**Background**

Oil and solvent laboratories check incoming goods for traces of water. Many send samples away or tie up a specialist, and wait a day for a figure. They need a coulometric Karl Fischer titrator with a built-in printer, which a trained operator can run on an ordinary bench. We expect to sell 1,500 a year, in the middle of the laboratory market. Price matters, but less than results that can be trusted.

**Goals**

- Titrate at least 2 mg of water a minute.
- Work with 100 ml of anolyte. A sample injected through a 50 mm syringe needle must enter below the surface.
- Stir at any speed from 300 to 800 rpm.
- Keep room moisture out of the cell during a run.
- Show results on a picture at least 130 mm wide, and print them on 58 mm roll paper.
- Let the user take the cell apart, rinse it with methanol and dry it at 60 °C.

**Constraints**

- Bench space, with the cell in place and without the mains plug: 430 mm wide, 350 mm deep, 330 mm high.
- Mass without reagents: 5 kg at most.
- Supply: 230 V through an IEC 60320 C14 inlet, at most 50 W.
- Rooms of 5 to 40 °C, with methanol vapour and drips.
- The whole 100 ml spilled at the cell must not reach mains parts.
- Whatever touches reagent must withstand iodine in methanol.
- Glass joints must be standard 1:10 ground cones, so that laboratories can replace pieces.
- The instrument is picked up by its case and set down level; allow three times its weight.

---

**What the chemistry asks for**

One microgram of water takes 10.71 mC, so 2 mg a minute needs 33.3 µg/s x 10.71 mC = 0.36 A. I design for 0.43 A, or 2.4 mg a minute. From 24 V that drives a cell of up to about 50 ohms: 0.43 x 50 = 21.5 V, with 2.5 V left for the electronics.

The same current gives off hydrogen: 0.43 / (2 x 96,485) mol/s, or about 3.2 ml a minute. The cell can't be sealed shut, then. It has to breathe through a desiccant.

**Where the cell stands**

The cell is tall, wet and handled all day, while the screen, printer and mains should stay dry. With the cell in front of the screen, some 200 mm of glass would hide the display. Behind it, the operator would inject over the console. A separate stirrer stand means a second housing and a motor lead across the wet bench. I put the cell on a low deck at the right of a dry console.

Width then decides the console. Screen and printer side by side need 174 + 115 = 289 mm, and with a 166 mm deck that makes 455 mm, past the limit of 430. With the printer in front of the screen the console is 224 mm wide and the case 390 mm. The printer lies on a gentle slope; the screen behind it tilts 26 degrees. The case is 300 mm deep and about 202 mm high.

**Keeping 100 ml away from 230 V**

The deck, 92 mm above the bench, has no hole in it. The stirrer works through it by magnets, and a 3 mm ring moulded on the deck locates the cell's holder. The two electrode sockets sit on a step behind, about 29 mm above the deck, with O-rings under their flanges. Inlet, power supply and earth stud all stand under the console. The right-hand vents start behind the wet deck, and the skirt hangs 2 mm below the chassis, so that drips fall clear.

A folded metal case would put seams round the deck, each to be sealed. I choose one injection-moulded shell in flame-retardant ABS, with a 3 mm wall and 1 degree of draft. The mould is a large outlay at 1,500 a year, but it gives slopes, ring and bosses in one piece. Openings on the slopes widen inward so that the core draws straight down; vents and side pocket need slides. Two-pack polyurethane paint protects the shell's ABS from reagent. A deep scratch would expose it, so a 0.5 mm PTFE sheet covers the flat of the deck. It is cut out round the cell's holder, so that the bar comes no further from its magnets. Glue holds poorly on PTFE, so the sheet lies loose, and the holder in its cut-out keeps it in place. With the cell and holder off, it lifts away for wiping or replacement.

The chassis is 1.5 mm galvanised steel, laser-cut and folded. It holds about 240 cm³ of steel, or 1.9 kg; 2 mm sheet would add 0.6 kg and use up most of the mass allowance. Its 108 mm rear panel carries the inlet. Six separately moulded bosses, solvent-welded inside the skirt, take the case screws. Moulded with the shell, such short bosses would trap the core above them.

**The cell**

The vessel is borosilicate, 74 mm across and 66 mm high with 2 mm walls. Its bore of 70 mm has an area of 38.5 cm², so 100 ml stands 26 mm deep, and electrodes and stir bar raise that to about 28 mm. The generator's anode hangs 11 mm above the floor and the indicator's pins reach to 9 mm, so both are covered.

The injection port rises at 35 degrees from the side. From the cap's top a 50 mm needle drops 50 x sin 35 = 29 mm, and its tip ends between 2 and 3 mm under the surface. A steeper port would reach deeper but bring the syringe nearer the glassware on top.

An undivided generator would be simpler, but iodine could reach the cathode and be reduced again. I accept a fritted disc, a second solution and a second drying tube. With 4 ml inside, the two liquids stand almost level, so little is driven through the frit. Both electrodes are soda-lime glass, which shrinks as platinum does; borosilicate would crack at the seals.

The joints are 29/22, 19/17, 14/20, 10/19 and 10/13, all tapering 1:10. The port plug is turned from PTFE, which slips on glass, so a silicone O-ring holds it. Its cap squeezes a 3 mm silicone septum by 0.5 mm.

Glass pieces are formed on the glass lathe, annealed and ground, which suits this volume. The acetal holder, PTFE plug and cap, and both electrode caps are turned.

**Stirring through a closed deck**

Magnets to bar is the distance that counts: 1.5 mm of running gap, 3 mm of deck, 2 mm of holder and 2 mm of glass make 8.5 mm. Two 10 x 4 mm magnets with opposed poles sit in a turned aluminium carrier. The carrier's blind bore rests on the shaft's end and so sets the gap without adjustment.

A DC motor would need speed feedback. A flat NEMA 17 stepper takes its speed from the step rate, and I run it from 200 to 1,000 rpm. It hangs from the deck on a folded aluminium plate, which the magnets don't pull on.

**Power and heat**

Printer 15 W, display 2.5 W and generator 24 x 0.43 = 10.3 W make 28 W. With stirrer and logic I allow 1.3 A at 24 V, or 31 W, hence about 37 W from the mains at 85% efficiency. A bought 50 W supply covers it.

The current control burns whatever voltage the cell doesn't use. With a 20 ohm cell that is (24 - 8.6) x 0.43 = 6.6 W, and the 4.5 K/W heat sink rises by 30 K. It is 63.5 mm long and ends 5 mm above the chassis floor; a 38 mm one of 6.5 K/W would rise by 43 K. A cut-out at about 90 °C is to protect it, but isn't in the model yet.

The main board hangs under the back of the deck and the front of the step, parts downward, on bosses in the shell. Only one 24 V lead then joins shell and chassis.

**Bought parts and assembly**

I buy the 7 inch touch display, panel printer, supply, fused and switched inlet, motor, connectors, platinum parts and frit. Bezel, pocket and cable clip are moulded, the trim is laser-cut, and gasket, septum and deck cover are die-cut.

The chassis gets its nuts, stud, feet, inlet and supply, and is wired. The shell is fitted out on the bench: rim bosses and inserts, pocket, trim, bezel, screen, printer, sockets, stirrer, board. A driver reaches the screen's upper screws through the rear opening, which the chassis panel closes later. Then the 24 V lead is plugged in, the shell lowered and six screws driven from below. Deck cover, holder, vessel, bar, electrodes and drying tubes follow.

**Check against the brief**

- Titration rate: by calculation 2.4 mg a minute, where 2 are asked, at ordinary room temperature in cells of about 20 to 50 ohms; a poorer conductor gets less. Whether this cell, with its fine frit, lies in that range isn't shown; its resistance must be measured. At 40 °C the heat sink has 20 K left for the warming of the air in the case, so the full rate there is to be tested.
- 100 ml and needle: met, but with only 2 to 3 mm to spare. A cell filled 7 to 10 ml short misses it, so the vessel needs a fill mark and the port's height a tolerance; neither is in the model yet.
- Stirring: the motor covers 200 to 1,000 rpm. Whether the bar follows, on a pull I estimate at 2 N mm, is to be tested.
- Moisture: each chamber breathes only through its own silica gel; drift to be tested.
- Picture and paper: met, about 154 mm wide (at least 130) and 58 mm roll.
- Rinsing and drying at 60 °C: the cell comes apart; the PVC indicator cap has the least margin in heat, so this is to be tested.
- Size: met, 390 x 301 x 293 mm within 430 x 350 x 330, measured over the mains switch's rocker and the highest stopper.
- Mass: 4.25 kg estimated, within 5 kg; to be weighed.
- Supply: C14 inlet met; about 37 W of the allowed 50 W estimated, to be measured.
- Room temperature: at 40 °C the heat sink in the case above rises by 6.6 x 4.5 = 30 K and reaches 70 °C plus the warming of the air inside. That leaves 20 K for the air before the cut-out. A heat sink of 6.5 K/W would leave only 7 K, and the air inside can easily warm by that much. A more conductive cell may still trip the cut-out; if so, the board needs a lower drive voltage for such cells. To be tested.
- Spill: no path through the deck; to be tested.
- Reagent: glass, platinum, PTFE and silicone touch it; long exposure to be tested. The PTFE cover shields the flat of the deck from scratches. Reagent can creep under the loose sheet, so after a spill the paint beneath must be wiped too. Under the holder, on the rounded edges and on the step the paint is alone, and a deep scratch there exposes ABS. That stays open: if scratched samples crack in reagent, the shell needs a more resistant plastic. The bezel, the side pocket and the printer's front are bare ABS, open to drips and vapour, and need the shell's paint. Drips also reach the acetal holder, which is to be soaked in reagent too.
- Joints: met, all 1:10. The 14/20 is an American standard size, so some laboratories will have to order it.
- Handling at three times the weight: the rim bosses' ribs see about 5 MPa, if two of the six carry the chassis and its parts, and the chassis floor about 63 MPa, below yields of roughly 40 MPa for ABS and 140 MPa for soft sheet steel; drop test to follow.
- Price: not costed; the unit cost, mould included, must be worked out before release.

One more weak spot: the O-ring holds the port plug against roughly 0.2 N m, and a tight septum cap may need as much. Only 1.5 mm of the plug shows below the cap, too little to steady it by, so it needs a wider collar to grip.

design.py (build123d, millimetres) builds the pieces and their assembly, and ends with product, the parts list, where each made piece names the folder of its shop programs. Its other words: bodies: what moves as one, the first standing still; joins: how the copies of a body hold; joints: a tree, each at 0 in the pose drawn; after: joints that move first; holds_by: the pair that keeps a setting, or hand, or load; stops: copies that meet at the end of a range; couples: gears, screws, belts and cables; followers: pushed along until they touch; springs: their two ends; order: each copy with the way it comes from, and how far; show: about six seconds of the product at work; comes_out: pulls right out; along: threaded on before the wire is fixed; in_place: wound, tied or threaded where it sits; yearly: how many are made in a year; spec: the ratings, loads, sizes and flows of such a product; harnesses: wires and cables with their ends, holds and runs, cut to length; fills: oil, gas, sand, potting or vacuum in a vessel, not drawn. Part 1 of 3:

FILE: design.py
"""Coulometric Karl Fischer titrator with touch screen and panel printer."""
from functools import cache
from math import atan2, cos, degrees, radians, sin, tan

from build123d import *


# Shell; heights are from the bench
WIDTH, DEPTH, CONSOLE_W, RIM, WALL, DRAFT = 390, 300, 224, 8, 3, 1
CONSOLE_H, CREASE, SCREEN_TILT = 110, (126, 127), 26
DECK_H, RISER_FOOT, RISER_TOP, STEP_H = 92, (168, 92), (177, 112), 126
FRONT_R, PEAK_R, CREASE_R, RISER_R, REAR_R, EDGE_R = 10, 14, 5, 3.5, 5, 2.5
LEAN = tan(radians(DRAFT))
DIAMOND_ROWS, DIAMOND_PITCH, DIAMOND_GAP, DIAMOND_Z, DIAMOND_D = (1, 3, 6, 9, 6, 3, 1), (7.5, 5.2), 70, 47.5, 2.8
VENT_ROWS, VENT_PITCH, VENT_AT, VENT_D = (10, 11, 12, 12, 11, 10), (8, 6), (226, 51), 3.2
POCKET, POCKET_DEEP, POCKET_WALL = [(240, 151), (283, 151), (283, 181), (240, 161)], 9, 1.6
NOTCH_W, NOTCH_TOP = 176, 112  # rear opening, for the mains inlet and for a driver on the screen's upper screws
CASE_BOSS_IN, CASE_BOSS_YS, CASE_BOSS_H, RIB_T, PAD, PAD_Z = 13, (17, 150, 283), 22, 1.8, (2.4, 22, 26), 12.5
CASE_INSERT, BOARD_INSERT, INSERT_MELT, PILOT_D = (5, 8), (4, 5), 0.2, 2.4  # an insert's diameter and length, and the plastic that its knurl melts into

# Chassis and what stands on it
SHEET, BEND_R, FOOT_H, FLANGE_H, PANEL_H, RELIEF = 1.5, 1.5, 10, 13, 108, 2
CHASSIS_INSET, REAR_INSET = 3.8, 5.5  # the shell's skirt pilots on the flanges, with 0.5 of play at their edges
FLOOR = FOOT_H + SHEET
FEET = [(x, y) for x in (42, WIDTH - 42) for y in (42, DEPTH - 42)]
CASE_SCREWS, CASE_HOLE = [(x, y) for x in (CASE_BOSS_IN, WIDTH - CASE_BOSS_IN) for y in CASE_BOSS_YS], 5  # the holes allow the skirt's play
# All mains parts stand under the dry console
INLET_X, INLET_Z, INLET_CUT = 60, 44, (47.5, 27.5)  # IEC 60320 C14
SUPPLY_AT, SUPPLY_SIZE, SUPPLY_HOLES, TERMINAL_PITCH = (155, 150), (99, 82, 30), (74, 62), 9.5
EARTH_AT = (26, 215)
MAINS_TIE, DC_TIE, TIE_SLOT, TIE_PITCH = (62, 212), (70, 112), (2, 5), 6
CLEAR_M3, CLINCH_D = 3.4, 5.4

# Main board: it hangs in the shell, parts downward, so that only the 24 V lead runs to the chassis
BOARD_AT, BOARD_Z, BOARD_SIZE, BOARD_HOLES, BOARD_T = (299, 172), 82, (140, 100), (130, 90), 1.6
SINK_AT, SINK_SIZE, SINK_PINS, SINK_WEB = (36, 35), (42, 25, 63.5), 25.4, 1.6

# Screen, printer, trim and sockets
BEZEL, BEZEL_T, REVEAL, SCREEN_UP = (174, 118), 2, 4, 84
WINDOW = (156, 88)
LCD, SCREEN_BOARD, SCREEN_HOLES, GASKET_T, GASKET_GAP = (165, 100, 6), (165, 116, 1.6), (140, 107), 1.5, 1
PRINTER_FACE, PRINTER_UP, PRINTER_DOOR, BUTTON, BUTTON_AT = (115, 61, 3), 66, (98, 41.5), (10, 13), (44, 11)
PRINTER_BODY, PRINTER_CUT, BUTTON_TRAVEL, DOOR_SWING, ROLL_D = (102.5, 56.5, 48), (103, 57), 2, 100, 36
DOOR_HINGE, PAPER_W, PAPER_X, SLOT_Y, CURL_H = (0, -20.5, 1.5), 58, -6, 20, 18
TRIM, TRIM_R, TRIM_BORDER = (158, 17, 0.8), 1.5, 1
DECK_COVER, COVER_AT = (161, 152, 0.5), (304.5, 88.5)  # it keeps to the flat of the deck
SOCKET_XS, SOCKET_UP, CABLE_D = (270, 326), 78, 4.6
SOCKET_D, SOCKET_FLAT, SOCKET_PLAY = 9.5, 4.1, 0.15  # the 3/8-32 bush of a BNC socket, with its flat against turning
SOCKET_RING, RING_CORD, RING_GLAND = 10, 1.5, 1.2  # O-rings are squeezed by a fifth
CLIP_AT, CLIP_TILT, CLIP_PITCH, CLIP_BLOCK, CLIP_HOLE = (304, 214, 254), 45, 16, (14, 8, 7), 1.5
CLIP_EYE, CLIP_MOUTH = CABLE_D - 0.3, CABLE_D - 0.8

# Cell; every ground joint is (diameter at the mouth, length), tapering 1:10
CELL_X, CELL_Y = 305, 80
HOLDER_D, HOLDER_BASE, RING_D, HOLDER_H, HOLDER_BORE, HOLDER_FLOOR = 92, 5, 85, 11.5, 75.5, 2
KERB_D, KERB, KERB_GROOVE = 81.5, (1.8, 3), (2.5, 3.5)  # width and height of the ring on the deck, off which the holder lifts, and of its groove
VESSEL_D, VESSEL_H, GLASS = 74, 66, 2
NS29, NS19, NS14, NS10, NS10_SHORT = (29.2, 22), (18.8, 17), (14.5, 20), (10, 19), (10, 13)  # ISO 383, but for 14/20 of ASTM E676
NECKS = {"generator": (14, 180, 86, NS29, 38), "indicator": (24.5, -45, 84, NS14, 20.5),  # radius, angle, mouth height, joint, lip
         "filling": (22, 24, 81, NS19, 28), "drying": (26.5, 87, 103, NS10, 15.5)}
PORT_ANGLE, PORT_RISE, PORT_Z, PORT_L, PORT_LIP = 260, 35, 36, 22, 24
GENERATOR_TURN, GENERATOR_D, GENERATOR_L, HEAD_D, HEAD_H, TUBE_OFFSET, TUBE_SEAT = 114, 25, 70, 38, 13, 8, 31
LEAD_OFFSET, LEAD_NECK_D, LEAD_NECK_H, WIRE_D, WIRE_PITCH, FRIT_T, GAUZE_T, GAUZE_GAP = 8, 8, 24, 0.8, 2.4, 2.5, 0.4, 2
STAY_R, STAY_ANGLES, STAY_DEEP = 10, (130, 250), 1.5  # with its lead, two stays carry the anode
STEM_D, STEM_L, SPIGOT_H, THIN_GLASS = 10, 68, 12, 1.2
TUBE_D, TUBE_H, WAD_D, GEL_Z, BEAD_D, BEAD_LAYERS = 15, 66, 10, 9, 3, 15
BUSH_D, NIPPLE_H, GLUE_GAP = 6.2, 1.2, 0.15
INDICATOR_CAP, GENERATOR_CAP = (14.5, 23, STEM_D + 1, CABLE_D, 0.9), (11, 18, LEAD_NECK_D, BUSH_D, 0)  # diameter, height, glass inside it, hole, flange
CAP_D, CAP_H, NEEDLE_D = 19, 11.5, 3
PORT_THREAD, PORT_PITCH, PORT_SHOULDER, PORT_SPIGOT, CAP_BORE, CAP_DEEP, CAP_TAPPED = 14, 1, 1.5, 7.5, 13, 9.5, 7
PORT_RING, PORT_RING_Z, PORT_GROOVE_W, PORT_BORE = 15, -10, 2, 10
SEPTUM_D, SEPTUM_T, SEPTUM_SQUEEZE, CAP_TURNS = 12.5, 3, 0.5, 7

# Stirrer
MOTOR_Z, MOTOR_SIZE, MOTOR_SCREWS, MOTOR_TAPPED, MOTOR_BOSS = 64, (42.3, 42.3, 20), (31, 31), 4.5, (22, 2)  # NEMA 17
SHAFT_D, SHAFT_L, SHAFT_FLAT, FLAT_L = 5, 22, 2, 15
PLATE, PLATE_WELL, PLATE_RISE, PLATE_HOLES = (82, 42), 52, 14.5, (70, 28)
CARRIER_D, CARRIER_H, HUB_D, HUB_H, SHAFT_BORE, SHAFT_SEAT, SET_SCREW_Z = 32, 11, 13, 5.5, 5.1, 9.5, 2.7
MAGNET_D, MAGNET_H, MAGNET_PITCH, BAR_D, BAR_L = 10, 4, 18, 7, 25

LOW = (Align.CENTER, Align.CENTER, Align.MIN)
HIGH = (Align.CENTER, Align.CENTER, Align.MAX)
FLIP = Rot(180, 0, 0)


def slope(x, a, b, up):
    """A place on the face that rises from a to b, (y, z) each."""
    return Pos(x, *a) * Rot(degrees(atan2(b[1] - a[1], b[0] - a[0])), 0, 0) * Pos(0, up, 0)


def corners(size, at=(0, 0)):
    return [(at[0] + i * size[0] / 2, at[1] + j * size[1] / 2) for i in (-1, 1) for j in (-1, 1)]


def lean(z):
    return (z - RIM) * LEAN


PEAK_H = CREASE[1] + (DEPTH - lean(CREASE[1]) - CREASE[0]) / (1 / tan(radians(SCREEN_TILT)) + LEAN)
CONSOLE_SIDE = [(lean(CONSOLE_H), CONSOLE_H, FRONT_R), (*CREASE, CREASE_R), (DEPTH - lean(PEAK_H), PEAK_H, PEAK_R)]
DECK_SIDE = [(lean(DECK_H), DECK_H, FRONT_R), (*RISER_FOOT, RISER_R), (*RISER_TOP, RISER_R), (DEPTH - lean(STEP_H), STEP_H, REAR_R)]
AT_SCREEN = slope(CONSOLE_W / 2, CREASE, CONSOLE_SIDE[2], SCREEN_UP)
AT_PRINTER = slope(CONSOLE_W / 2, CONSOLE_SIDE[0][:2], CREASE, PRINTER_UP)
AT_TRIM = slope((CONSOLE_W + WIDTH) / 2 - 1.5, RISER_FOOT, RISER_TOP, (Vector(RISER_TOP) - Vector(RISER_FOOT)).length / 2)
AT_SOCKETS = [slope(x, RISER_TOP, DECK_SIDE[3], SOCKET_UP) for x in SOCKET_XS]
AT_POCKET = Pos(CONSOLE_W, 0, RIM) * Rot(0, -DRAFT, 0) * Pos(0, 0, -RIM) * Plane.YZ.location
AT_INLET = Pos(INLET_X, DEPTH - REAR_INSET, INLET_Z) * Rot(-90, 0, 0) * Rot(0, 0, 90)
AT_SUPPLY = Pos(*SUPPLY_AT, FLOOR) * Rot(0, 0, 180)
AT_CASE_BOSSES = [Pos(x, y, FLOOR) * Rot(0, 0, 180 * (x > WIDTH / 2)) for x, y in CASE_SCREWS]
AT_BOARD = Pos(*BOARD_AT, BOARD_Z) * Rot(0, 180, 0)
AT_MOTOR = Pos(CELL_X, CELL_Y, MOTOR_Z)
AT_CARRIER = AT_MOTOR * Pos(0, 0, SHAFT_L - SHAFT_SEAT)
AT_HOLDER = Pos(CELL_X, CELL_Y, DECK_H)
AT_COVER = Pos(*COVER_AT, DECK_H)
AT_VESSEL = AT_HOLDER * Pos(0, 0, HOLDER_FLOOR)
MOUTHS = {name: Pos(r * cos(radians(a)), r * sin(radians(a)), z) for name, (r, a, z, _, _) in NECKS.items()}
PORT = Rot(0, 0, PORT_ANGLE) * Pos(VESSEL_D / 2, 0, PORT_Z) * Rot(0, 90 - PORT_RISE, 0) * Pos(0, 0, PORT_L)
AT_GENERATOR = AT_VESSEL * MOUTHS["generator"] * Rot(0, 0, GENERATOR_TURN)
AT_INDICATOR, AT_FILLING, AT_PORT = AT_VESSEL * MOUTHS["indicator"], AT_VESSEL * MOUTHS["filling"], AT_VESSEL * PORT
AT_TUBES = [AT_GENERATOR * Pos(-TUBE_OFFSET, 0, TUBE_SEAT), AT_VESSEL * MOUTHS["drying"]]
AT_GENERATOR_CAP, AT_INDICATOR_CAP = AT_GENERATOR * Pos(LEAD_OFFSET, 0, LEAD_NECK_H - 7), AT_INDICATOR * Pos(0, 0, 2.5)
AT_SEPTUM = AT_PORT * Pos(0, 0, PORT_SHOULDER + PORT_SPIGOT)
AT_PORT_CAP = AT_SEPTUM * Pos(0, 0, SEPTUM_T - SEPTUM_SQUEEZE - CAP_DEEP)
AT_CLIP = Pos(*CLIP_AT) * Rot(CLIP_TILT, 0, 0)


def rounded(points):
    """A face through (u, v) or (u, v, corner radius) points."""
    with BuildSketch() as face:
        Polygon(*[p[:2] for p in points], align=None)
        for u, v, radius in (p for p in points if len(p) == 3):
            fillet(face.vertices().sort_by_distance((u, v, 0))[0], radius)
    return face.sketch


def turned(profile):
    """The solid between a profile of (r, z) points and the z axis."""
    ends = [[(0, p[1])] if p[0] else [] for p in (profile[0], profile[-1])]
    with BuildPart() as solid:
        with BuildSketch(Plane.XZ):
            add(rounded(ends[0] + profile + ends[1]))
        revolve(axis=Axis.Z)
    return solid.part


def ring(d, bore, height, z=0):
    with BuildPart() as part:
        with BuildSketch(Plane.XY.offset(z)):
            Circle(d / 2)
            Circle(bore / 2, mode=Mode.SUBTRACT)
        extrude(amount=height)
    return part.part


def hexagon(flats, bore, height, z=0):
    with BuildPart() as part:
        with BuildSketch(Plane.XY.offset(z)):
            RegularPolygon(flats / 2, 6, major_radius=False)
            Circle(bore / 2, mode=Mode.SUBTRACT)
        extrude(amount=height)
    return part.part


# ---- Case

def case_block(side, left, right, inset):
    """One half of the case: a side outline drawn along x between two drafted walls."""
    low, high = RIM - 20, RIM + 220
    with BuildPart() as block:
        with BuildSketch(Plane.YZ):
            add(rounded([(lean(low), low), (DEPTH - lean(low), low), *side[::-1]]))
            if inset:
                offset(amount=-inset)
        extrude(amount=WIDTH + 10, both=True)
        with BuildSketch(Plane.XZ):
            Polygon((left + inset + lean(low), low), (right - inset - lean(low), low), (right - inset - lean(high), high), (left + inset + lean(high), high), align=None)
        extrude(amount=DEPTH + 10, both=True, mode=Mode.INTERSECT)
        if not inset:
            sides = [f for f in block.faces() if abs(f.normal_at().X) > 0.9]
            fillet([e for f in sides for e in f.edges() if e.center().Z > RIM], EDGE_R)
        split(bisect_by=Plane.XY.offset(RIM))
    return block.part


@cache
def case_body(inset=0):
    with BuildPart() as body:
        add(case_block(DECK_SIDE, 0, WIDTH, inset))
        split(bisect_by=Plane.YZ.offset(CONSOLE_W / 2))
        add(case_block(CONSOLE_SIDE, 0, CONSOLE_W, inset))
    return body.part


def hole_rows(rows, pitch, at):
    return [(at[0] + (i - (n - 1) / 2) * pitch[0], at[1] + (j - (len(rows) - 1) / 2) * pitch[1]) for j, n in enumerate(rows) for i in range(n)]


def boss(d, bore, height=34):
    """A boss that hangs from the roof and is cored up to it, with half the wall's draft."""
    with BuildPart() as part:
        Cone(d / 2, d / 2 + 0.55 * height * LEAN, height, align=LOW)
        Cone(bore / 2, bore / 2 - 0.55 * height * LEAN, height, align=LOW, mode=Mode.SUBTRACT)
    return part.part


def deck_kerb():
    w, h = KERB
    with BuildPart() as kerb:
        with BuildSketch(Plane.XZ):
            with Locations((KERB_D / 2, h / 2)):
                Trapezoid(w, h, 90 - 3 * DRAFT)
        revolve(axis=Axis.Z)
    return AT_HOLDER * kerb.part


def socket_bush():
    with BuildSketch() as bush:
        Circle(SOCKET_D / 2)
        split(bisect_by=Plane.YZ.offset(-SOCKET_FLAT))
    return bush.sketch


def socket_hole():
    """The round side flares, so that the core draws straight down; the flat keeps its depth through the wall."""
    with BuildPart() as hole:
        with BuildSketch():
            Circle(SOCKET_D / 2 + SOCKET_PLAY)
        extrude(amount=-WALL - 0.2, taper=-8)
        split(bisect_by=Plane.YZ.offset(-SOCKET_FLAT - SOCKET_PLAY / 3))
    return hole.part


@cache
def make_shell():
    with BuildPart() as room:
        add(case_body(WALL))
        for p in corners(BOARD_HOLES, BOARD_AT):
            add(Pos(*p, BOARD_Z) * boss(2 * BOARD_INSERT[0], BOARD_INSERT[0] - INSERT_MELT + BOARD_INSERT[1] * LEAN), mode=Mode.SUBTRACT)
        for p in corners(PLATE_HOLES):
            add(AT_MOTOR * Pos(*p, PLATE_RISE + SHEET) * boss(6, PILOT_D), mode=Mode.SUBTRACT)
    with BuildPart() as shell:
        add(case_body())
        add(room.part, mode=Mode.SUBTRACT)
        add(deck_kerb())
        # Openings on the slopes widen inward, so that the core draws straight down
        for place, size, taper in ((AT_SCREEN, (WINDOW[0] + 4.6, SCREEN_HOLES[1] + 6.8), SCREEN_TILT + 2), (AT_PRINTER, PRINTER_CUT, 10)):
            with BuildSketch(Plane(place)):
                Rectangle(*size)
            extrude(amount=-WALL - 0.5, taper=-taper, mode=Mode.SUBTRACT)
        for place in AT_SOCKETS:
            add(place * socket_hole(), mode=Mode.SUBTRACT)
        with BuildSketch(Plane(AT_POCKET)):
            add(pocket_outline(POCKET_WALL + 0.15))
        extrude(amount=-WALL - 0.5, mode=Mode.SUBTRACT)
        with BuildSketch(Plane.XZ):
            with Locations(*[p for i in (-1, 1) for p in hole_rows(DIAMOND_ROWS, DIAMOND_PITCH, ((CONSOLE_W + i * DIAMOND_GAP) / 2, DIAMOND_Z))]):
                Circle(DIAMOND_D / 2)
        extrude(amount=-2 * WALL, mode=Mode.SUBTRACT)
        with BuildSketch(Plane.YZ.offset(WIDTH)):
            with Locations(*hole_rows(VENT_ROWS, VENT_PITCH, VENT_AT)):
                Circle(VENT_D / 2)
        extrude(amount=-2 * WALL, mode=Mode.SUBTRACT)
        with BuildSketch(Plane.XZ.offset(-DEPTH)):
            left, right = (CONSOLE_W - NOTCH_W) / 2, (CONSOLE_W + NOTCH_W) / 2
            add(rounded([(left - 6, 0), (right + 6, 0), (right, NOTCH_TOP, 5), (left, NOTCH_TOP, 5)]))
        extrude(amount=2 * WALL, mode=Mode.SUBTRACT)
    return shell.part


def make_rim_boss():  # its pad is solvent-welded to the wall at -x, above the chassis's flange
    d, length = CASE_INSERT
    reach, bore = CASE_BOSS_IN - WALL - lean(FLOOR + PAD_Z), (d - INSERT_MELT) / 2
    with BuildPart() as part:
        with BuildSketch(Plane.XY.offset(PAD_Z)):
            with Locations((PAD[0] / 2 - reach, 0)):
                Rectangle(*PAD[:2])
        extrude(amount=PAD[2], taper=DRAFT)
        with BuildSketch(Plane.XY.offset(PAD_Z)):
            with GridLocations(0, 2 * d - RIB_T - 1, 1, 2):
                Rectangle(reach - 1, RIB_T, align=(Align.MAX, Align.CENTER))
        extrude(amount=CASE_BOSS_H - PAD_Z, taper=DRAFT)
        add(turned([(d, 0), (d + PAD_Z * LEAN, PAD_Z), (d, CASE_BOSS_H)]))
        add(turned([(bore + 0.05, 0), (bore - 0.04, length + 1), (bore - 0.2, length + 1), (bore - 0.4, CASE_BOSS_H)]), mode=Mode.SUBTRACT)
    return part.part


def pocket_outline(grow):
    with BuildSketch() as outline:
        add(rounded([(*p, 2) for p in POCKET]))
        if grow:
            offset(amount=grow)
    return outline.sketch


def pocket_room():
    with BuildPart() as room:
        extrude(pocket_outline(0), -POCKET_DEEP, dir=(0, 0, 1), taper=DRAFT)
    return room.part


def make_side_pocket():
    with BuildPart() as pocket:
        for height in (WALL, WALL - POCKET_DEEP - POCKET_WALL):
            extrude(Pos(0, 0, -WALL) * pocket_outline(POCKET_WALL), height, dir=(0, 0, 1), taper=DRAFT)
        with BuildSketch(Plane.XY.offset(-WALL)):  # flange, bonded behind the wall
            add(pocket_outline(POCKET_WALL + 3))
        extrude(amount=-POCKET_WALL)
        add(pocket_room(), mode=Mode.SUBTRACT)
    return pocket.part


def bezel_window():
    with BuildPart() as window:
        with BuildSketch(Plane.XY.offset(BEZEL_T)):
            RectangleRounded(*WINDOW, 2)
        extrude(amount=-BEZEL_T - REVEAL, taper=2)
    return window.part


def make_bezel():
    seat = REVEAL + GASKET_GAP + LCD[2]
    with BuildPart() as bezel:
        with BuildSketch():
            RectangleRounded(*BEZEL, 6)
        extrude(amount=BEZEL_T, taper=3)
        fillet(bezel.edges().group_by(Axis.Z)[-1], 1)
        with BuildSketch():
            RectangleRounded(WINDOW[0] + 2 * BEZEL_T, WINDOW[1] + 2 * BEZEL_T, 4)
        extrude(amount=-REVEAL, taper=DRAFT)
        add(bezel_window(), mode=Mode.SUBTRACT)
        with Locations(*corners(SCREEN_HOLES)):  # bosses for the screen
            Cone(2.9, 3.1, seat, align=HIGH)
            Cone(PILOT_D / 2, PILOT_D / 2 - 0.12, seat, align=HIGH, mode=Mode.SUBTRACT)
    return bezel.part


def gasket_outlines():  # it bears on the panel's border, outside the touch area
    return (WINDOW[0] + 8, WINDOW[1] + 8, 3), (WINDOW[0] + 1, WINDOW[1] + 1, 1)


def make_screen_gasket():
    outer, inner = gasket_outlines()
    with BuildPart() as gasket:
        with BuildSketch():
            RectangleRounded(*outer)
            RectangleRounded(*inner, mode=Mode.SUBTRACT)
        extrude(amount=GASKET_T)
    return gasket.part


def trim_outline(inset=0):
    return TRIM[0] - 2 * inset, TRIM[1] - 2 * inset, TRIM_R - inset


def make_trim():
    with BuildPart() as trim:
        with BuildSketch():
            RectangleRounded(*trim_outline())
        extrude(amount=TRIM[2])
        with BuildSketch(Plane.XY.offset(TRIM[2])):  # the groove that sets off its border
            RectangleRounded(*trim_outline(TRIM_BORDER - 0.1))
            RectangleRounded(*trim_outline(TRIM_BORDER + 0.1), mode=Mode.SUBTRACT)
        extrude(amount=-0.3, mode=Mode.SUBTRACT)
    return trim.part


def make_deck_cover():  # cut out round the holder, so that the bar comes no further from its magnets
    with BuildPart() as cover:
        with BuildSketch():
            RectangleRounded(*DECK_COVER[:2], 3)
            with Locations((CELL_X - COVER_AT[0], CELL_Y - COVER_AT[1])):
                Circle(HOLDER_D / 2 + 1, mode=Mode.SUBTRACT)
        extrude(amount=DECK_COVER[2])
    return cover.part


CHASSIS_BOX = (CHASSIS_INSET, CHASSIS_INSET, WIDTH - CHASSIS_INSET, DEPTH - REAR_INSET)
CHASSIS_HOLES = ([(*p, CASE_HOLE) for p in CASE_SCREWS] + [(*p, CLINCH_D) for p in FEET] + [(*EARTH_AT, 4)]
                 + [(*p, CLEAR_M3) for p in corners(SUPPLY_HOLES, SUPPLY_AT)])
TIE_SLOTS = [(x + i * TIE_PITCH / 2, y) for x, y in (MAINS_TIE, DC_TIE) for i in (-1, 1)]
CORNER_CUT = BEND_R + SHEET + RELIEF


def channel(start, end, heights):
    """Section of the tray between two upturned flanges."""
    outer = BEND_R + SHEET
    return rounded([(start, heights[0]), (start, 0, outer), (end, 0, outer), (end, heights[1]), (end - SHEET, heights[1]),
                    (end - SHEET, SHEET, BEND_R), (start + SHEET, SHEET, BEND_R), (start + SHEET, heights[0])])


def make_chassis():
    x0, y0, x1, y1 = CHASSIS_BOX
    with BuildPart() as chassis:
        with BuildSketch(Plane.YZ.offset(x0 + CORNER_CUT)):
            add(channel(y0, y1, (FLANGE_H, PANEL_H)))
        extrude(amount=x1 - x0 - 2 * CORNER_CUT, dir=(1, 0, 0))
        with BuildSketch(Plane.XZ.offset(-y0 - CORNER_CUT)):
            add(channel(x0, x1, (FLANGE_H, FLANGE_H)))
        extrude(amount=y1 - y0 - 2 * CORNER_CUT, dir=(0, 1, 0))
        for x, y, d in CHASSIS_HOLES:
            with Locations((x, y)):
                Cylinder(d / 2, SHEET, align=LOW, mode=Mode.SUBTRACT)
        with Locations(*TIE_SLOTS):
            Box(*TIE_SLOT, SHEET, align=LOW, mode=Mode.SUBTRACT)
        with Locations((INLET_X, y1, INLET_Z - FOOT_H)):
            Box(INLET_CUT[0], 4 * SHEET, INLET_CUT[1], mode=Mode.SUBTRACT)
    return chassis.part


def make_main_board():
    with BuildPart() as board:
        with BuildSketch():
            Rectangle(*BOARD_SIZE)
            with Locations(*corners(BOARD_HOLES)):
                Circle(1.6, mode=Mode.SUBTRACT)
            with Locations(SINK_AT), GridLocations(SINK_PINS, 0, 2, 1):
                Circle(1.25, mode=Mode.SUBTRACT)
        extrude(amount=BOARD_T)
    return board.part


def make_heat_sink():
    w, deep, high = SINK_SIZE
    with BuildPart() as sink:
        with BuildSketch():
            Rectangle(w, SINK_WEB)
            with GridLocations(w - 12, 0, 2, 1), GridLocations(3.6, 0, 4, 1):
                Rectangle(1.2, deep)
            with GridLocations(SINK_PINS, 0, 2, 1):
                Circle(2.2)
        extrude(amount=high)
        with GridLocations(SINK_PINS, 0, 2, 1):
            Cylinder(1.2, 3.5, align=HIGH)
    return sink.part


# ---- Stirrer

PLATE_BORES = [(0, 0, MOTOR_BOSS[0] + 0.2)] + [(*p, CLEAR_M3) for p in corners(MOTOR_SCREWS)]
MOTOR_LEADS = (0, MOTOR_SIZE[1] / 2, 3.5 - MOTOR_SIZE[2])


def make_motor_plate():
    well, tip, top, outer = PLATE_WELL / 2, PLATE[0] / 2, PLATE_RISE + SHEET, BEND_R + SHEET
    with BuildPart() as plate:
        with BuildSketch(Plane.XZ):
            add(rounded([(0, 0), (well, 0, outer), (well, PLATE_RISE, BEND_R), (tip, PLATE_RISE), (tip, top), (well - SHEET, top, outer), (well - SHEET, SHEET, BEND_R), (0, SHEET)]))
        extrude(amount=PLATE[1] / 2, both=True)
        mirror(about=Plane.YZ)
        for x, y, d in PLATE_BORES + [(*p, CLEAR_M3) for p in corners(PLATE_HOLES)]:
            with Locations((x, y)):
                Cylinder(d / 2, top, align=LOW, mode=Mode.SUBTRACT)
    return plate.part


def make_magnet_carrier():
    with BuildPart() as carrier:
        add(turned([(HUB_D / 2, 0), (HUB_D / 2, HUB_H), (CARRIER_D / 2, HUB_H), (CARRIER_D / 2, CARRIER_H)]))
        Cylinder(SHAFT_BORE / 2, SHAFT_SEAT, align=LOW, mode=Mode.SUBTRACT)  # its floor on the shaft's end sets the gap to the deck
        with Locations(*[(i * MAGNET_PITCH / 2, 0, CARRIER_H) for i in (-1, 1)]):
            Cylinder(MAGNET_D / 2 + 0.05, MAGNET_H, align=HIGH, mode=Mode.SUBTRACT)
        with Locations(Pos(0, 0, SET_SCREW_Z) * Rot(90, 0, 0)):
            Cylinder(1.5, HUB_D / 2 + 1, align=LOW, mode=Mode.SUBTRACT)  # M3
    return carrier.part


def make_motor():
    with BuildPart() as motor:
        Box(*MOTOR_SIZE, align=HIGH)
        chamfer(motor.edges().filter_by(Axis.Z), 4.5)
        Cylinder(MOTOR_BOSS[0] / 2, MOTOR_BOSS[1], align=LOW)
        Cylinder(SHAFT_D / 2 + 0.02, 8, mode=Mode.SUBTRACT)
        with Locations(*corners(MOTOR_SCREWS)):
            Cylinder(1.5, MOTOR_TAPPED, align=HIGH, mode=Mode.SUBTRACT)
    return motor.part


def make_motor_shaft():
    with BuildPart() as shaft:
        add(make_rod(SHAFT_D, -3.9, SHAFT_L))
        with Locations((0, -SHAFT_FLAT, SHAFT_L)):
            Box(SHAFT_D, SHAFT_D, FLAT_L, align=(Align.CENTER, Align.MAX, Align.MAX), mode=Mode.SUBTRACT)
    return shaft.part


def make_stir_bar():
    return turned([(0, -BAR_L / 2), (BAR_D / 2, -BAR_L / 2, 3), (BAR_D / 2, BAR_L / 2, 3), (0, BAR_L / 2)])


# ---- Glassware: each piece is an outer profile, an inner one and its arms; "stock" is left on the tapers for grinding

def taper(joint, z):
    """Radius of a ground joint at z above its mouth."""
    return (joint[0] + z / 10) / 2


def socket(joint, lip, reach, stock):
    """A neck with a lipped socket, from reach below its mouth."""
    small, wall = taper(joint, -joint[1]), min(GLASS, joint[0] / 6)
    outer = [(small + wall, -reach), (small + wall, -joint[1]), (taper(joint, -3.5) + wall, -3.5), (lip / 2, -2.8, 0.6), (lip / 2, 0, 1), (0, 0)]
    return outer, [(small - stock, -reach - 1), (small - stock, -joint[1]), (taper(joint, 1) - stock, 1)]


def vessel_glass(stock=0):
    r = VESSEL_D / 2
    necks = [(MOUTHS[name], *socket(joint, lip, z - VESSEL_H + GLASS + 2, stock)) for name, (_, _, z, joint, lip) in NECKS.items()]
    return ([(0, 0), (r, 0, 4), (r, VESSEL_H, 4), (0, VESSEL_H)],
            [(0, GLASS), (r - GLASS, GLASS, GLASS), (r - GLASS, VESSEL_H - GLASS, GLASS), (0, VESSEL_H - GLASS)],
            necks + [(PORT, *socket(NS19, PORT_LIP, PORT_L + 13, stock))])


def generator_glass(stock=0):
    r, head, wall, length = GENERATOR_D / 2, HEAD_D / 2, 1.5, NS29[1]
    outer = [(r, -GENERATOR_L), (r, -length - 2), (taper(NS29, -length) + stock, -length), (taper(NS29, 2) + stock, 2), (head, 4.5, 3), (head, HEAD_H, 4), (0, HEAD_H)]
    inner = [(r - wall, -GENERATOR_L - 1), (r - wall, -length - 1.5), (taper(NS29, -length) - 1.8, -length + 0.5), (taper(NS29, 2) - 1.8, 3, 1.5), (head - wall, 5.5, 1.6), (head - wall, HEAD_H - wall, 2.5), (0, HEAD_H - wall)]
    lead, bore = LEAD_NECK_D / 2, LEAD_NECK_D / 2 - THIN_GLASS
    return outer, inner, [(Pos(-TUBE_OFFSET, 0, TUBE_SEAT), *socket(NS10, NECKS["drying"][4], TUBE_SEAT - HEAD_H + 4, stock)),
                          (Pos(LEAD_OFFSET, 0, HEAD_H), [(lead, -3), (lead, LEAD_NECK_H - HEAD_H)], [(bore, -4), (bore, LEAD_NECK_H - HEAD_H + 1)])]


def indicator_glass(stock=0):
    r, length, spigot = STEM_D / 2, NS14[1], INDICATOR_CAP[2] / 2
    outer = [(r, -STEM_L), (r, -length - 2), (taper(NS14, -length) + stock, -length), (taper(NS14, 1) + stock, 1), (spigot, 2.5), (spigot, SPIGOT_H)]
    inner = [(r - THIN_GLASS, -STEM_L - 1), (r - THIN_GLASS, -length - 1.5), (r - 0.4, -length + 1), (r + 0.5, -0.5), (spigot - THIN_GLASS, 1.8), (spigot - THIN_GLASS, SPIGOT_H + 1)]
    return outer, inner, []


def drying_tube_glass(stock=0):
    r, neck = TUBE_D / 2, TUBE_H - NS10_SHORT[1]
    outer = [(taper(NS10, -NS10[1]) + stock, -NS10[1]), (taper(NS10, 1) + stock, 1), (r, 4, 2.5), (r, neck - 2, 2.5), (5.7, neck + 0.5, 1), (6.2, TUBE_H - 3), (7.2, TUBE_H - 2.5, 0.6), (7.2, TUBE_H, 0.8), (0, TUBE_H)]
    inner = [(2.7, -NS10[1] - 1), (3.6, 1.3), (r - THIN_GLASS, 4.6, 1.3), (r - THIN_GLASS, neck - 2.5, 1.3), (taper(NS10, -NS10_SHORT[1]) - stock, neck), (taper(NS10, 1) - stock, TUBE_H + 1)]
    return outer, inner, []


def tube_stopper_glass(stock=0):
    length = NS10_SHORT[1]
    outer = [(taper(NS10, -length) + stock, -length), (taper(NS10, 0.5) + stock, 0.5), (3.3, 1.5), (3.3, 3.2), (5.1, 7, 7), (5.1, 16, 4.6), (0, 16)]
    return outer, [(3, -length - 1), (3.5, -0.8), (2, 0.8), (2, 3.5), (3.9, 7.3, 5.8), (3.9, 14.8, 3.2), (0.6, 14.8), (0.6, 17)], []  # the tip is the vent


def filling_stopper_glass(stock=0):
    length, head = NS19[1], 14.5
    outer = [(0, -length), (taper(NS19, -length) + stock, -length), (taper(NS19, 2) + stock, 2), (head, 3, 1.5), (head, 7.5, 2), (0, 7.5)]
    return outer, [(0, GLASS - length), (taper(NS19, -length) - GLASS, GLASS - length, 1.5), (taper(NS19, 4) - GLASS, 4.2, 1.5), (head - 3, 5, 1), (head - 3, 8.5)], []


def glassware(outer, inner, arms):
    with BuildPart() as glass:
        add(turned(outer))
        for place, wall, _ in arms:
            add(place * turned(wall))
        add(turned(inner), mode=Mode.SUBTRACT)
        for place, _, bore in arms:
            add(place * turned(bore), mode=Mode.SUBTRACT)
    return glass.part


def make_vessel():
    return glassware(*vessel_glass())


def make_generator_body():
    return glassware(*generator_glass())


def make_indicator_stem():
    return glassware(*indicator_glass())


def make_drying_tube():
    return glassware(*drying_tube_glass())


def make_tube_stopper():
    return glassware(*tube_stopper_glass())


def make_filling_stopper():
    return glassware(*filling_stopper_glass())


# ---- Turned parts of the cell

def make_cell_holder():
    with BuildPart() as holder:
        add(turned([(HOLDER_D / 2, 0), (HOLDER_D / 2, HOLDER_BASE, 1.5), (RING_D / 2, HOLDER_BASE), (RING_D / 2, HOLDER_H, 1.5),
                    (HOLDER_BORE / 2 + 0.6, HOLDER_H), (HOLDER_BORE / 2, HOLDER_H - 0.6), (HOLDER_BORE / 2, HOLDER_FLOOR)]))
        add(ring(KERB_D + KERB_GROOVE[0], KERB_D - KERB_GROOVE[0], KERB_GROOVE[1]), mode=Mode.SUBTRACT)
    return holder.part


PORT_ROOT, PORT_GROOVE_D = PORT_THREAD / 2 - 0.8 * PORT_PITCH, 2 * (taper(NS19, PORT_RING_Z) - RING_GLAND)


def make_port_plug():
    top, length = PORT_SHOULDER + PORT_SPIGOT, NS19[1]
    with BuildPart() as plug:
        add(turned([(taper(NS19, -length), -length), (taper(NS19, PORT_SHOULDER), PORT_SHOULDER), (PORT_ROOT, PORT_SHOULDER), (PORT_ROOT, PORT_SHOULDER + 2),
                    (PORT_THREAD / 2, PORT_SHOULDER + 2), (PORT_THREAD / 2, top - 2.3), (PORT_ROOT, top - 1.5), (PORT_ROOT, top)]))
        Cylinder(NEEDLE_D / 2, top, align=LOW, mode=Mode.SUBTRACT)
        Cylinder(PORT_BORE / 2, length, align=HIGH, mode=Mode.SUBTRACT)  # the hollow cone yields when warm, and doesn't wipe the needle
        # PTFE slips on glass: the O-ring in this groove holds the plug against the cap's torque and the needle's drag
        add(ring(NS19[0], PORT_GROOVE_D, PORT_GROOVE_W, PORT_RING_Z - PORT_GROOVE_W / 2), mode=Mode.SUBTRACT)
    return plug.part


def make_port_cap():
    with BuildPart() as cap:
        Cylinder(CAP_D / 2, CAP_H, align=LOW)
        chamfer(cap.edges().group_by(Axis.Z)[-1], 0.5)
        Cylinder(PORT_THREAD / 2, CAP_TAPPED, align=LOW, mode=Mode.SUBTRACT)
        Cylinder(CAP_BORE / 2, CAP_DEEP, align=LOW, mode=Mode.SUBTRACT)
        Cylinder(NEEDLE_D / 2, CAP_H, align=LOW, mode=Mode.SUBTRACT)
    return cap.part


def make_septum():
    with BuildPart() as septum:
        Cylinder(SEPTUM_D / 2, SEPTUM_T, align=LOW)
    return septum.part


def cap_profile(d, height, flange):
    step = [(d / 2, height - 4), (d / 2 + flange, height - 4)] if flange else []
    return [(d / 2, 0), *step, (d / 2 + flange, height), (4, height), (4, height + NIPPLE_H)]


def electrode_cap(d, height, glass, hole, flange):
    with BuildPart() as cap:
        add(turned(cap_profile(d, height, flange)))
        Cylinder(glass / 2 + GLUE_GAP, height - 3, align=LOW, mode=Mode.SUBTRACT)
        Cylinder(hole / 2, height + 2, align=LOW, mode=Mode.SUBTRACT)
    return cap.part


def make_indicator_cap():
    return electrode_cap(*INDICATOR_CAP)


def make_generator_cap():  # it stands behind the drying tube
    return electrode_cap(*GENERATOR_CAP)


def make_cable_bush():
    with BuildPart() as bush:
        add(turned([(BUSH_D / 2, -4.5), (BUSH_D / 2, 0), (4, 0), (4, 1.5, 0.5)]))
        Cylinder(CABLE_D / 2, 10, mode=Mode.SUBTRACT)
    return bush.part


AT_CLIP_HOLE = Pos(CLIP_PITCH / 2, 0, 0) * Rot(90, 0, 0)


def make_cable_clip():
    with BuildPart() as clip:
        with BuildSketch():
            with Locations((CLIP_PITCH / 2, 0)):
                RectangleRounded(*CLIP_BLOCK[:2], 2)
            with Locations((-CLIP_PITCH / 2, 0)):
                Circle(CABLE_D / 2 + 1.4)
        extrude(amount=CLIP_BLOCK[2] / 2, both=True, taper=DRAFT)
        Box(CLIP_PITCH, 1.6, 3)
        with GridLocations(CLIP_PITCH, 0, 2, 1):
            Cylinder(CLIP_EYE / 2, CLIP_BLOCK[2], mode=Mode.SUBTRACT)
        with BuildSketch():  # each lead snaps in through a mouth at the back
            with GridLocations(CLIP_PITCH, 0, 2, 1):
                Rectangle(CLIP_MOUTH, 5, align=(Align.CENTER, Align.MIN))
        extrude(amount=CLIP_BLOCK[2] / 2, both=True, taper=-DRAFT, mode=Mode.SUBTRACT)
        with Locations(*[(CLIP_PITCH / 2 + i * 4.6, 0, 2) for i in (-1, 1)]):  # cored from below
            Cylinder(1.1, CLIP_BLOCK[2], align=HIGH, mode=Mode.SUBTRACT)
        with Locations(AT_CLIP_HOLE):
            Cylinder(CLIP_HOLE / 2, CLIP_BLOCK[1], align=LOW, mode=Mode.SUBTRACT)
    return clip.part


# ---- Bought parts of the cell; the electrodes are of soda-lime glass, which shrinks as their platinum does (9 ppm/K)

def wire_pair(x, feet, seals, top):
    """Two copper leads, each butt-welded to a platinum tip; the weld's knot lies in the top of its glass seal."""
    with BuildPart() as wires:
        for side, foot, seal in zip((-1, 1), feet, seals):
            with Locations((x, side * WIRE_PITCH / 2, foot)):
                Cylinder(WIRE_D / 2, top - foot, align=LOW)
            with Locations((x, side * WIRE_PITCH / 2, seal + SEAL_L - KNOT_D)):
                Cylinder(KNOT_D / 2, WIRE_D)
    return wires.part


CATHODE_Z, ANODE_Z = FRIT_T + GAUZE_GAP - GENERATOR_L, -GENERATOR_L - GAUZE_GAP - 1
SHEATH_D, SHEATH_BORE, SHEATH_AT, SEAL_L, KNOT_D = 2.2, 1, (LEAD_OFFSET, WIRE_PITCH / 2), 5, 1.3
SHEATH_FEET = (CATHODE_Z + 2 * GAUZE_GAP, -GENERATOR_L)
STAYS = [Rot(0, 0, a) * Pos(STAY_R, 0, 0) for a in STAY_ANGLES]


def make_generator_leads():
    return wire_pair(LEAD_OFFSET, (CATHODE_Z + GAUZE_T, ANODE_Z + GAUZE_T), SHEATH_FEET, LEAD_NECK_H + 2)


def make_generator_seal():
    with BuildPart() as seal:
        with Locations((LEAD_OFFSET, 0, LEAD_NECK_H)):
            Cylinder(LEAD_NECK_D / 2 - THIN_GLASS - 0.02, SEAL_L, align=HIGH)
        # Each sheath keeps a copper lead from the catholyte, and is fused only on the lead's platinum tip
        for side, foot in zip((-1, 1), SHEATH_FEET):
            with Locations((LEAD_OFFSET, side * WIRE_PITCH / 2, LEAD_NECK_H)):
                Cylinder(SHEATH_D / 2, LEAD_NECK_H - foot, align=HIGH)
                Cylinder(SHEATH_BORE / 2, LEAD_NECK_H - foot - SEAL_L, align=HIGH, mode=Mode.SUBTRACT)
        add(make_generator_leads(), mode=Mode.SUBTRACT)
    return seal.part


def make_frit():
    with BuildPart() as frit:
        Cylinder(GENERATOR_D / 2 - 1.52, FRIT_T, align=LOW)
        with Locations(SHEATH_AT):
            Cylinder(SHEATH_D / 2 + 0.02, FRIT_T, align=LOW, mode=Mode.SUBTRACT)
        with Locations(*STAYS):
            Cylinder(WIRE_D / 2, STAY_DEEP, align=LOW, mode=Mode.SUBTRACT)
    return frit.part


def make_gauze(d, side, passage=0):
    with BuildPart() as gauze:
        with BuildSketch():
            Circle(d / 2)
            with GridLocations(2.6, 2.6, 5, 5):
                Rectangle(2, 2, mode=Mode.SUBTRACT)
            if passage:
                with Locations(SHEATH_AT):
                    Circle(passage / 2, mode=Mode.SUBTRACT)
        extrude(amount=GAUZE_T)
        add(Pos(LEAD_OFFSET, side * WIRE_PITCH / 2, GAUZE_T) * ring(1.5, WIRE_D, GAUZE_GAP))  # eye for the lead
    return gauze.part


def make_anode():
    with BuildPart() as anode:
        add(make_gauze(23, 1))
        with Locations(*STAYS):  # their tips are melted into the frit's rim
            Cylinder(WIRE_D / 2, STAY_DEEP - GENERATOR_L - ANODE_Z, align=LOW)
    return anode.part


def make_indicator_pins():
    return wire_pair(0, [-STEM_L - 5] * 2, [-STEM_L] * 2, SPIGOT_H + 2)


def make_indicator_seal():
    with BuildPart() as seal:
        with Locations((0, 0, -STEM_L)):
            Cylinder(STEM_D / 2 - THIN_GLASS - 0.02, SEAL_L, align=LOW)
        add(Pos(0, WIRE_PITCH / 2, 0) * ring(SHEATH_D, SHEATH_BORE, STEM_L + SPIGOT_H, -STEM_L))  # a capillary keeps the copper leads apart
        add(make_indicator_pins(), mode=Mode.SUBTRACT)
    return seal.part


def make_glass_wool():
    return turned([(3.57, 1.3), (WAD_D / 2, 3.1), (WAD_D / 2, GEL_Z, 1)])


@cache
def make_silica_gel():
    r, rise = TUBE_D / 2 - THIN_GLASS - BEAD_D / 2 - 0.1, 0.9 * BEAD_D
    beads = [Rot(0, 0, 40 * k + 20 * layer + 3 * (layer % 3)) * Pos(r, 0, BEAD_D / 2 + layer * rise) for layer in range(BEAD_LAYERS) for k in range(9)]
    return make_rod(2 * r - 0.8, 0, (BEAD_LAYERS - 0.6) * rise) + [place * Solid.make_sphere(BEAD_D / 2 - 0.02) for place in beads]


# ---- Bought units

def make_screen():
    with BuildPart() as screen:
        Box(*LCD, align=HIGH)
    return screen.part


SCREEN_SOCKET = (60, -30, -LCD[2] - SCREEN_BOARD[2] - 7)


def make_screen_board():
    with BuildPart() as board:
        with BuildSketch(Plane.XY.offset(-LCD[2])):
            Rectangle(*SCREEN_BOARD[:2])
            with Locations(*corners(SCREEN_HOLES)):
                Circle(1.6, mode=Mode.SUBTRACT)
        extrude(amount=-SCREEN_BOARD[2])
        with Locations(SCREEN_SOCKET):
            Box(12.4, 5.8, 7, align=LOW)
    return board.part


DOOR_Y = DOOR_HINGE[1] - PRINTER_FACE[2] / 2
BAY_DEEP, CLAMP_SCREW_X, PRINTER_SOCKET = 42, PRINTER_BODY[0] / 2 - 5, (20, 18, -PRINTER_BODY[2])
CLAMP_T, CLAMP_GAP = 4, 1
AT_ROLL = AT_PRINTER * Pos(PAPER_X, -2, ROLL_D / 2 - BAY_DEEP)
# Door latch: the button's 45 degree ramp drives a sprung bolt toward -x, off the door's hook
BUTTON_DEEP, BUTTON_LUG, LATCH_PLAY = 4, (3, 0.8, 1), 0.2
BOLT, BOLT_X, BOLT_WINDOW, BOLT_LIP = (9.5, 9, 4.5), 32.5, (4, 6), 1.5
CATCH_X, CATCH, HOOK, BARB_H = 35, 1, (1.5, 4), 2.6
BOLT_SPRING, BOLT_SPRING_L = (0.3, 3, 8, 10), 7  # wire, outside diameter, active coils and free length; fitted length
LATCH_FLOOR = -BUTTON_DEEP - BUTTON_TRAVEL
BOLT_TOP, RAMP_X = LATCH_FLOOR + BOLT[2], BUTTON_AT[0] - BUTTON[0] / 2 + LATCH_PLAY
LATCH_PLANE = Plane.XZ.offset(-BUTTON_AT[1])
BOLT_HEEL = Pos(BOLT_X, BUTTON_AT[1], LATCH_FLOOR + BOLT[2] / 2) * Rot(0, -90, 0)


def make_spring(spring, fitted):
    wire, outside = spring[:2]
    return ring(outside, outside - 2 * wire, fitted)


def make_printer():
    face = PRINTER_FACE[2]
    with BuildPart() as printer:
        with BuildSketch():
            RectangleRounded(*PRINTER_FACE[:2], 1.5)
        extrude(amount=face)
        chamfer(printer.edges().group_by(Axis.Z)[-1], 0.8)
        Box(*PRINTER_BODY, align=HIGH)
        with BuildSketch():  # the door's seat and the paper slot
            with Locations((0, DOOR_Y + PRINTER_DOOR[1] / 2)):
                Rectangle(PRINTER_DOOR[0] + 0.6, PRINTER_DOOR[1] + 0.6)
            with Locations((PAPER_X, SLOT_Y)):
                Rectangle(PAPER_W + 4, 3)
        extrude(amount=face, mode=Mode.SUBTRACT)
        with Locations((PAPER_X, -0.4)):  # roll bay
            Box(PAPER_W + 2, 2 * SLOT_Y + 1.2, BAY_DEEP, align=HIGH, mode=Mode.SUBTRACT)
        with Locations(BUTTON_AT):
            Box(*BUTTON, -LATCH_FLOOR, align=HIGH, mode=Mode.SUBTRACT)
        with Locations((*BUTTON_AT, LATCH_FLOOR)):  # grooves for the button's lugs, and the bolt's channel
            Box(BUTTON_LUG[0] + 2 * LATCH_PLAY, BUTTON[1] + 2 * BUTTON_LUG[1], BUTTON_TRAVEL + BUTTON_LUG[2], align=LOW, mode=Mode.SUBTRACT)
            Box(BUTTON_AT[0] - BOLT_X + BUTTON_TRAVEL + LATCH_PLAY, BOLT[1] + LATCH_PLAY, BOLT[2] + LATCH_PLAY, align=(Align.MAX, Align.CENTER, Align.MIN), mode=Mode.SUBTRACT)
        with Locations((CATCH_X - CATCH - 3 * LATCH_PLAY, BUTTON_AT[1])):  # the hook's way in
            Box(*BOLT_WINDOW, -BOLT_TOP, align=(Align.MIN, Align.CENTER, Align.MAX), mode=Mode.SUBTRACT)
        with Locations(BOLT_HEEL):  # the spring's seat
            Cylinder(BOLT_SPRING[1] / 2 + LATCH_PLAY, BOLT_SPRING_L, align=LOW, mode=Mode.SUBTRACT)
        with Locations(Pos(*DOOR_HINGE) * Rot(0, 90, 0)):
            Cylinder(0.85, PRINTER_DOOR[0] + 6, mode=Mode.SUBTRACT)
        with Locations(*[(i * CLAMP_SCREW_X, 0, -PRINTER_BODY[2]) for i in (-1, 1)]):
            Cylinder(1.5, 9, align=LOW, mode=Mode.SUBTRACT)
    return printer.part

def make_printer_door():
    face = PRINTER_FACE[2]
    with BuildPart() as door:
        with BuildSketch(Plane.YZ):
            add(rounded([(DOOR_Y, 0, 1.49), (DOOR_Y + PRINTER_DOOR[1], 0), (DOOR_Y + PRINTER_DOOR[1], face), (DOOR_Y, face, 1.49)]))
        extrude(amount=PRINTER_DOOR[0] / 2, both=True)
        with Locations(BUTTON_AT):
            Box(BUTTON[0] + 0.2, BUTTON[1] + 0.4, 3 * face, mode=Mode.SUBTRACT)
        with Locations(Pos(*DOOR_HINGE) * Rot(0, 90, 0)):
            Cylinder(0.75, PRINTER_DOOR[0] + 5)
        with Locations(Pos(PAPER_X, SLOT_Y - 4.2, -3.2) * Rot(0, 90, 0)):  # platen roller
            Cylinder(3.5, PAPER_W)
        with BuildSketch(LATCH_PLANE):  # hook; its lead-in pushes the bolt aside as the door shuts
            x, tip, barb = CATCH_X + LATCH_PLAY, CATCH_X - CATCH, BOLT_TOP - BOLT_LIP - LATCH_PLAY / 2
            Polygon((x, 0), (x, barb), (tip, barb), (tip, barb - 0.4), (x + HOOK[0] / 2, barb - BARB_H), (x + HOOK[0], barb - BARB_H), (x + HOOK[0], 0), align=None)
        extrude(amount=HOOK[1] / 2, both=True)
    return door.part


def make_printer_button():
    with BuildPart() as button:
        with Locations((*BUTTON_AT, PRINTER_FACE[2])):
            Box(BUTTON[0] - 2 * LATCH_PLAY, BUTTON[1] - 2 * LATCH_PLAY, PRINTER_FACE[2] + BUTTON_DEEP, align=HIGH)
        chamfer(button.edges().group_by(Axis.Z)[-1], 0.4)
        chamfer(button.edges().group_by(Axis.Z)[0].sort_by(Axis.X)[0], BUTTON_DEEP + BOLT_TOP)  # the ramp
        with BuildSketch(Plane.YZ.offset(BUTTON_AT[0])):  # two lugs keep it in against the spring
            with Locations((BUTTON_AT[1], BUTTON_LUG[2] / 2 - BUTTON_DEEP)):
                Trapezoid(BUTTON[1] + 2 * (BUTTON_LUG[1] - LATCH_PLAY), BUTTON_LUG[2], 50, rotation=180)
        extrude(amount=BUTTON_LUG[0] / 2, both=True)
    return button.part


def make_printer_bolt():
    tail = BOLT_X + BOLT[0]
    with BuildPart() as bolt:
        with BuildSketch(LATCH_PLANE):
            Polygon((BOLT_X, LATCH_FLOOR), (tail, LATCH_FLOOR), (tail, BOLT_TOP + RAMP_X - tail), (RAMP_X, BOLT_TOP), (BOLT_X, BOLT_TOP), align=None)
        extrude(amount=BOLT[1] / 2, both=True)
        with Locations((CATCH_X, BUTTON_AT[1], LATCH_FLOOR)):  # the hook's window, and room for its barb under the lip
            Box(*BOLT_WINDOW, BOLT[2], align=(Align.MIN, Align.CENTER, Align.MIN), mode=Mode.SUBTRACT)
            Box(CATCH + 2 * LATCH_PLAY, BOLT_WINDOW[1], BOLT[2] - BOLT_LIP, align=(Align.MAX, Align.CENTER, Align.MIN), mode=Mode.SUBTRACT)
    return bolt.part


def make_printer_clamp():  # a strap with its heel on the printer and its toe on the shell
    x, deep = PRINTER_BODY[0] / 2 + 0.2, PRINTER_BODY[2] + CLAMP_GAP
    with BuildPart() as clamp:
        with BuildSketch(Plane.XZ):
            Polygon((x - 14, -deep - CLAMP_T), (x + 4, -deep - CLAMP_T), (x + 4, -WALL), (x, -WALL), (x, -deep), (x - 10, -deep),
                    (x - 10, CLAMP_GAP - deep), (x - 14, CLAMP_GAP - deep), align=None)
        extrude(amount=7, both=True)
        with Locations((CLAMP_SCREW_X, 0, -deep)):
            Cylinder(CLEAR_M3 / 2, CLAMP_T, align=HIGH, mode=Mode.SUBTRACT)
    return clamp.part


def make_printout():
    face = PRINTER_FACE[2]
    with BuildPart() as paper:
        with BuildSketch(Plane.YZ):
            with BuildLine():
                for t in (0, 0.2):
                    Line((SLOT_Y + t, -6), (SLOT_Y + t, face))
                    ThreePointArc((SLOT_Y + t, face), (0, CURL_H + t), (1 - SLOT_Y - t, face + 0.5))
                Line((SLOT_Y, -6), (SLOT_Y + 0.2, -6))
                Line((1 - SLOT_Y, face + 0.5), (0.8 - SLOT_Y, face + 0.5))
            make_face()
        extrude(amount=PAPER_W / 2, both=True)
    return paper.part


INLET_Y, ROCKER_Y, TAB_Z = -13.5, 14, -32
# Switch, drawn off: in each pole a sprung plunger slides over the fulcrum of a see-saw blade, and tips it onto its contact
ROCKER_Z, ROCKER_TILT, ROCKER_HEEL, ROCKER_DEEP, PIVOT_D, PIVOT_L = 2, 9, 8.2, 3, 1.2, 14.8
POLE_YS, CHAMBER, CHAMBER_Z = (-3.5, 3.5), (19.2, 5.2), -21
BLADE, BLADE_TILT, FULCRUM_Z, FULCRUM_T, EAR, CONTACT_X, REST_X = (16, 4.8, 0.6), 12, -15, 0.8, (0.7, 1.6), -7.5, 6
PLUNGER_D, PLUNGER_L, PLUNGER_BORE, GUIDE_D, GUIDE_L = 2.5, 8.5, 2.7, 4.6, 13.5
PLUNGER_REACH = ((ROCKER_Z - FULCRUM_Z) * cos(radians(BLADE_TILT)) - FULCRUM_T / 2 - BLADE[2] - PLUNGER_D / 2) / cos(radians(ROCKER_TILT + BLADE_TILT)) + PLUNGER_D / 2
ROCKER_SPRING, ROCKER_SPRING_L = (0.3, PLUNGER_D, 9, 10.5), PLUNGER_REACH - PLUNGER_L
WELL_Z = ROCKER_Z - ROCKER_HEEL * sin(radians(ROCKER_TILT)) - ROCKER_DEEP * cos(radians(ROCKER_TILT))  # the well's floor stops the rocker both ways
AT_ROCKER = AT_INLET * Pos(0, ROCKER_Y, ROCKER_Z) * Rot(0, -ROCKER_TILT, 0)
AT_POLES = [AT_ROCKER * Pos(0, y, 0) * FLIP for y in POLE_YS]
AT_BLADES = [AT_INLET * Pos(0, ROCKER_Y + y, FULCRUM_Z) * Rot(0, BLADE_TILT, 0) for y in POLE_YS]
INLET_TABS = {"L": (-7, INLET_Y - 2), "N": (7, INLET_Y - 2), "E": (0, INLET_Y + 2),  # one pole joins 1 to 3, the other 2 to 4
              "1": (-4, ROCKER_Y + POLE_YS[0]), "2": (-4, ROCKER_Y + POLE_YS[1]), "3": (4, ROCKER_Y + POLE_YS[0]), "4": (4, ROCKER_Y + POLE_YS[1])}


def pole_posts():
    """What stands on the floor of one pole's chamber: the fixed contact, the fulcrum, and the blade's insulating rest."""
    with BuildPart() as posts:
        with BuildSketch(Plane.XZ):
            for x in (CONTACT_X, 0, REST_X):
                top = FULCRUM_Z - abs(x) * tan(radians(BLADE_TILT))
                with Locations((x, (top + CHAMBER_Z) / 2)):
                    SlotCenterToCenter(top - CHAMBER_Z, FULCRUM_T, rotation=90)
        extrude(amount=BLADE[1] / 2, both=True)
        with Locations((0, 0, FULCRUM_Z)), GridLocations(0, BLADE[1] - EAR[0], 1, 2):  # the fulcrum's ears keep the blade in place
            Box(FULCRUM_T, *EAR, align=LOW)
    return posts.part
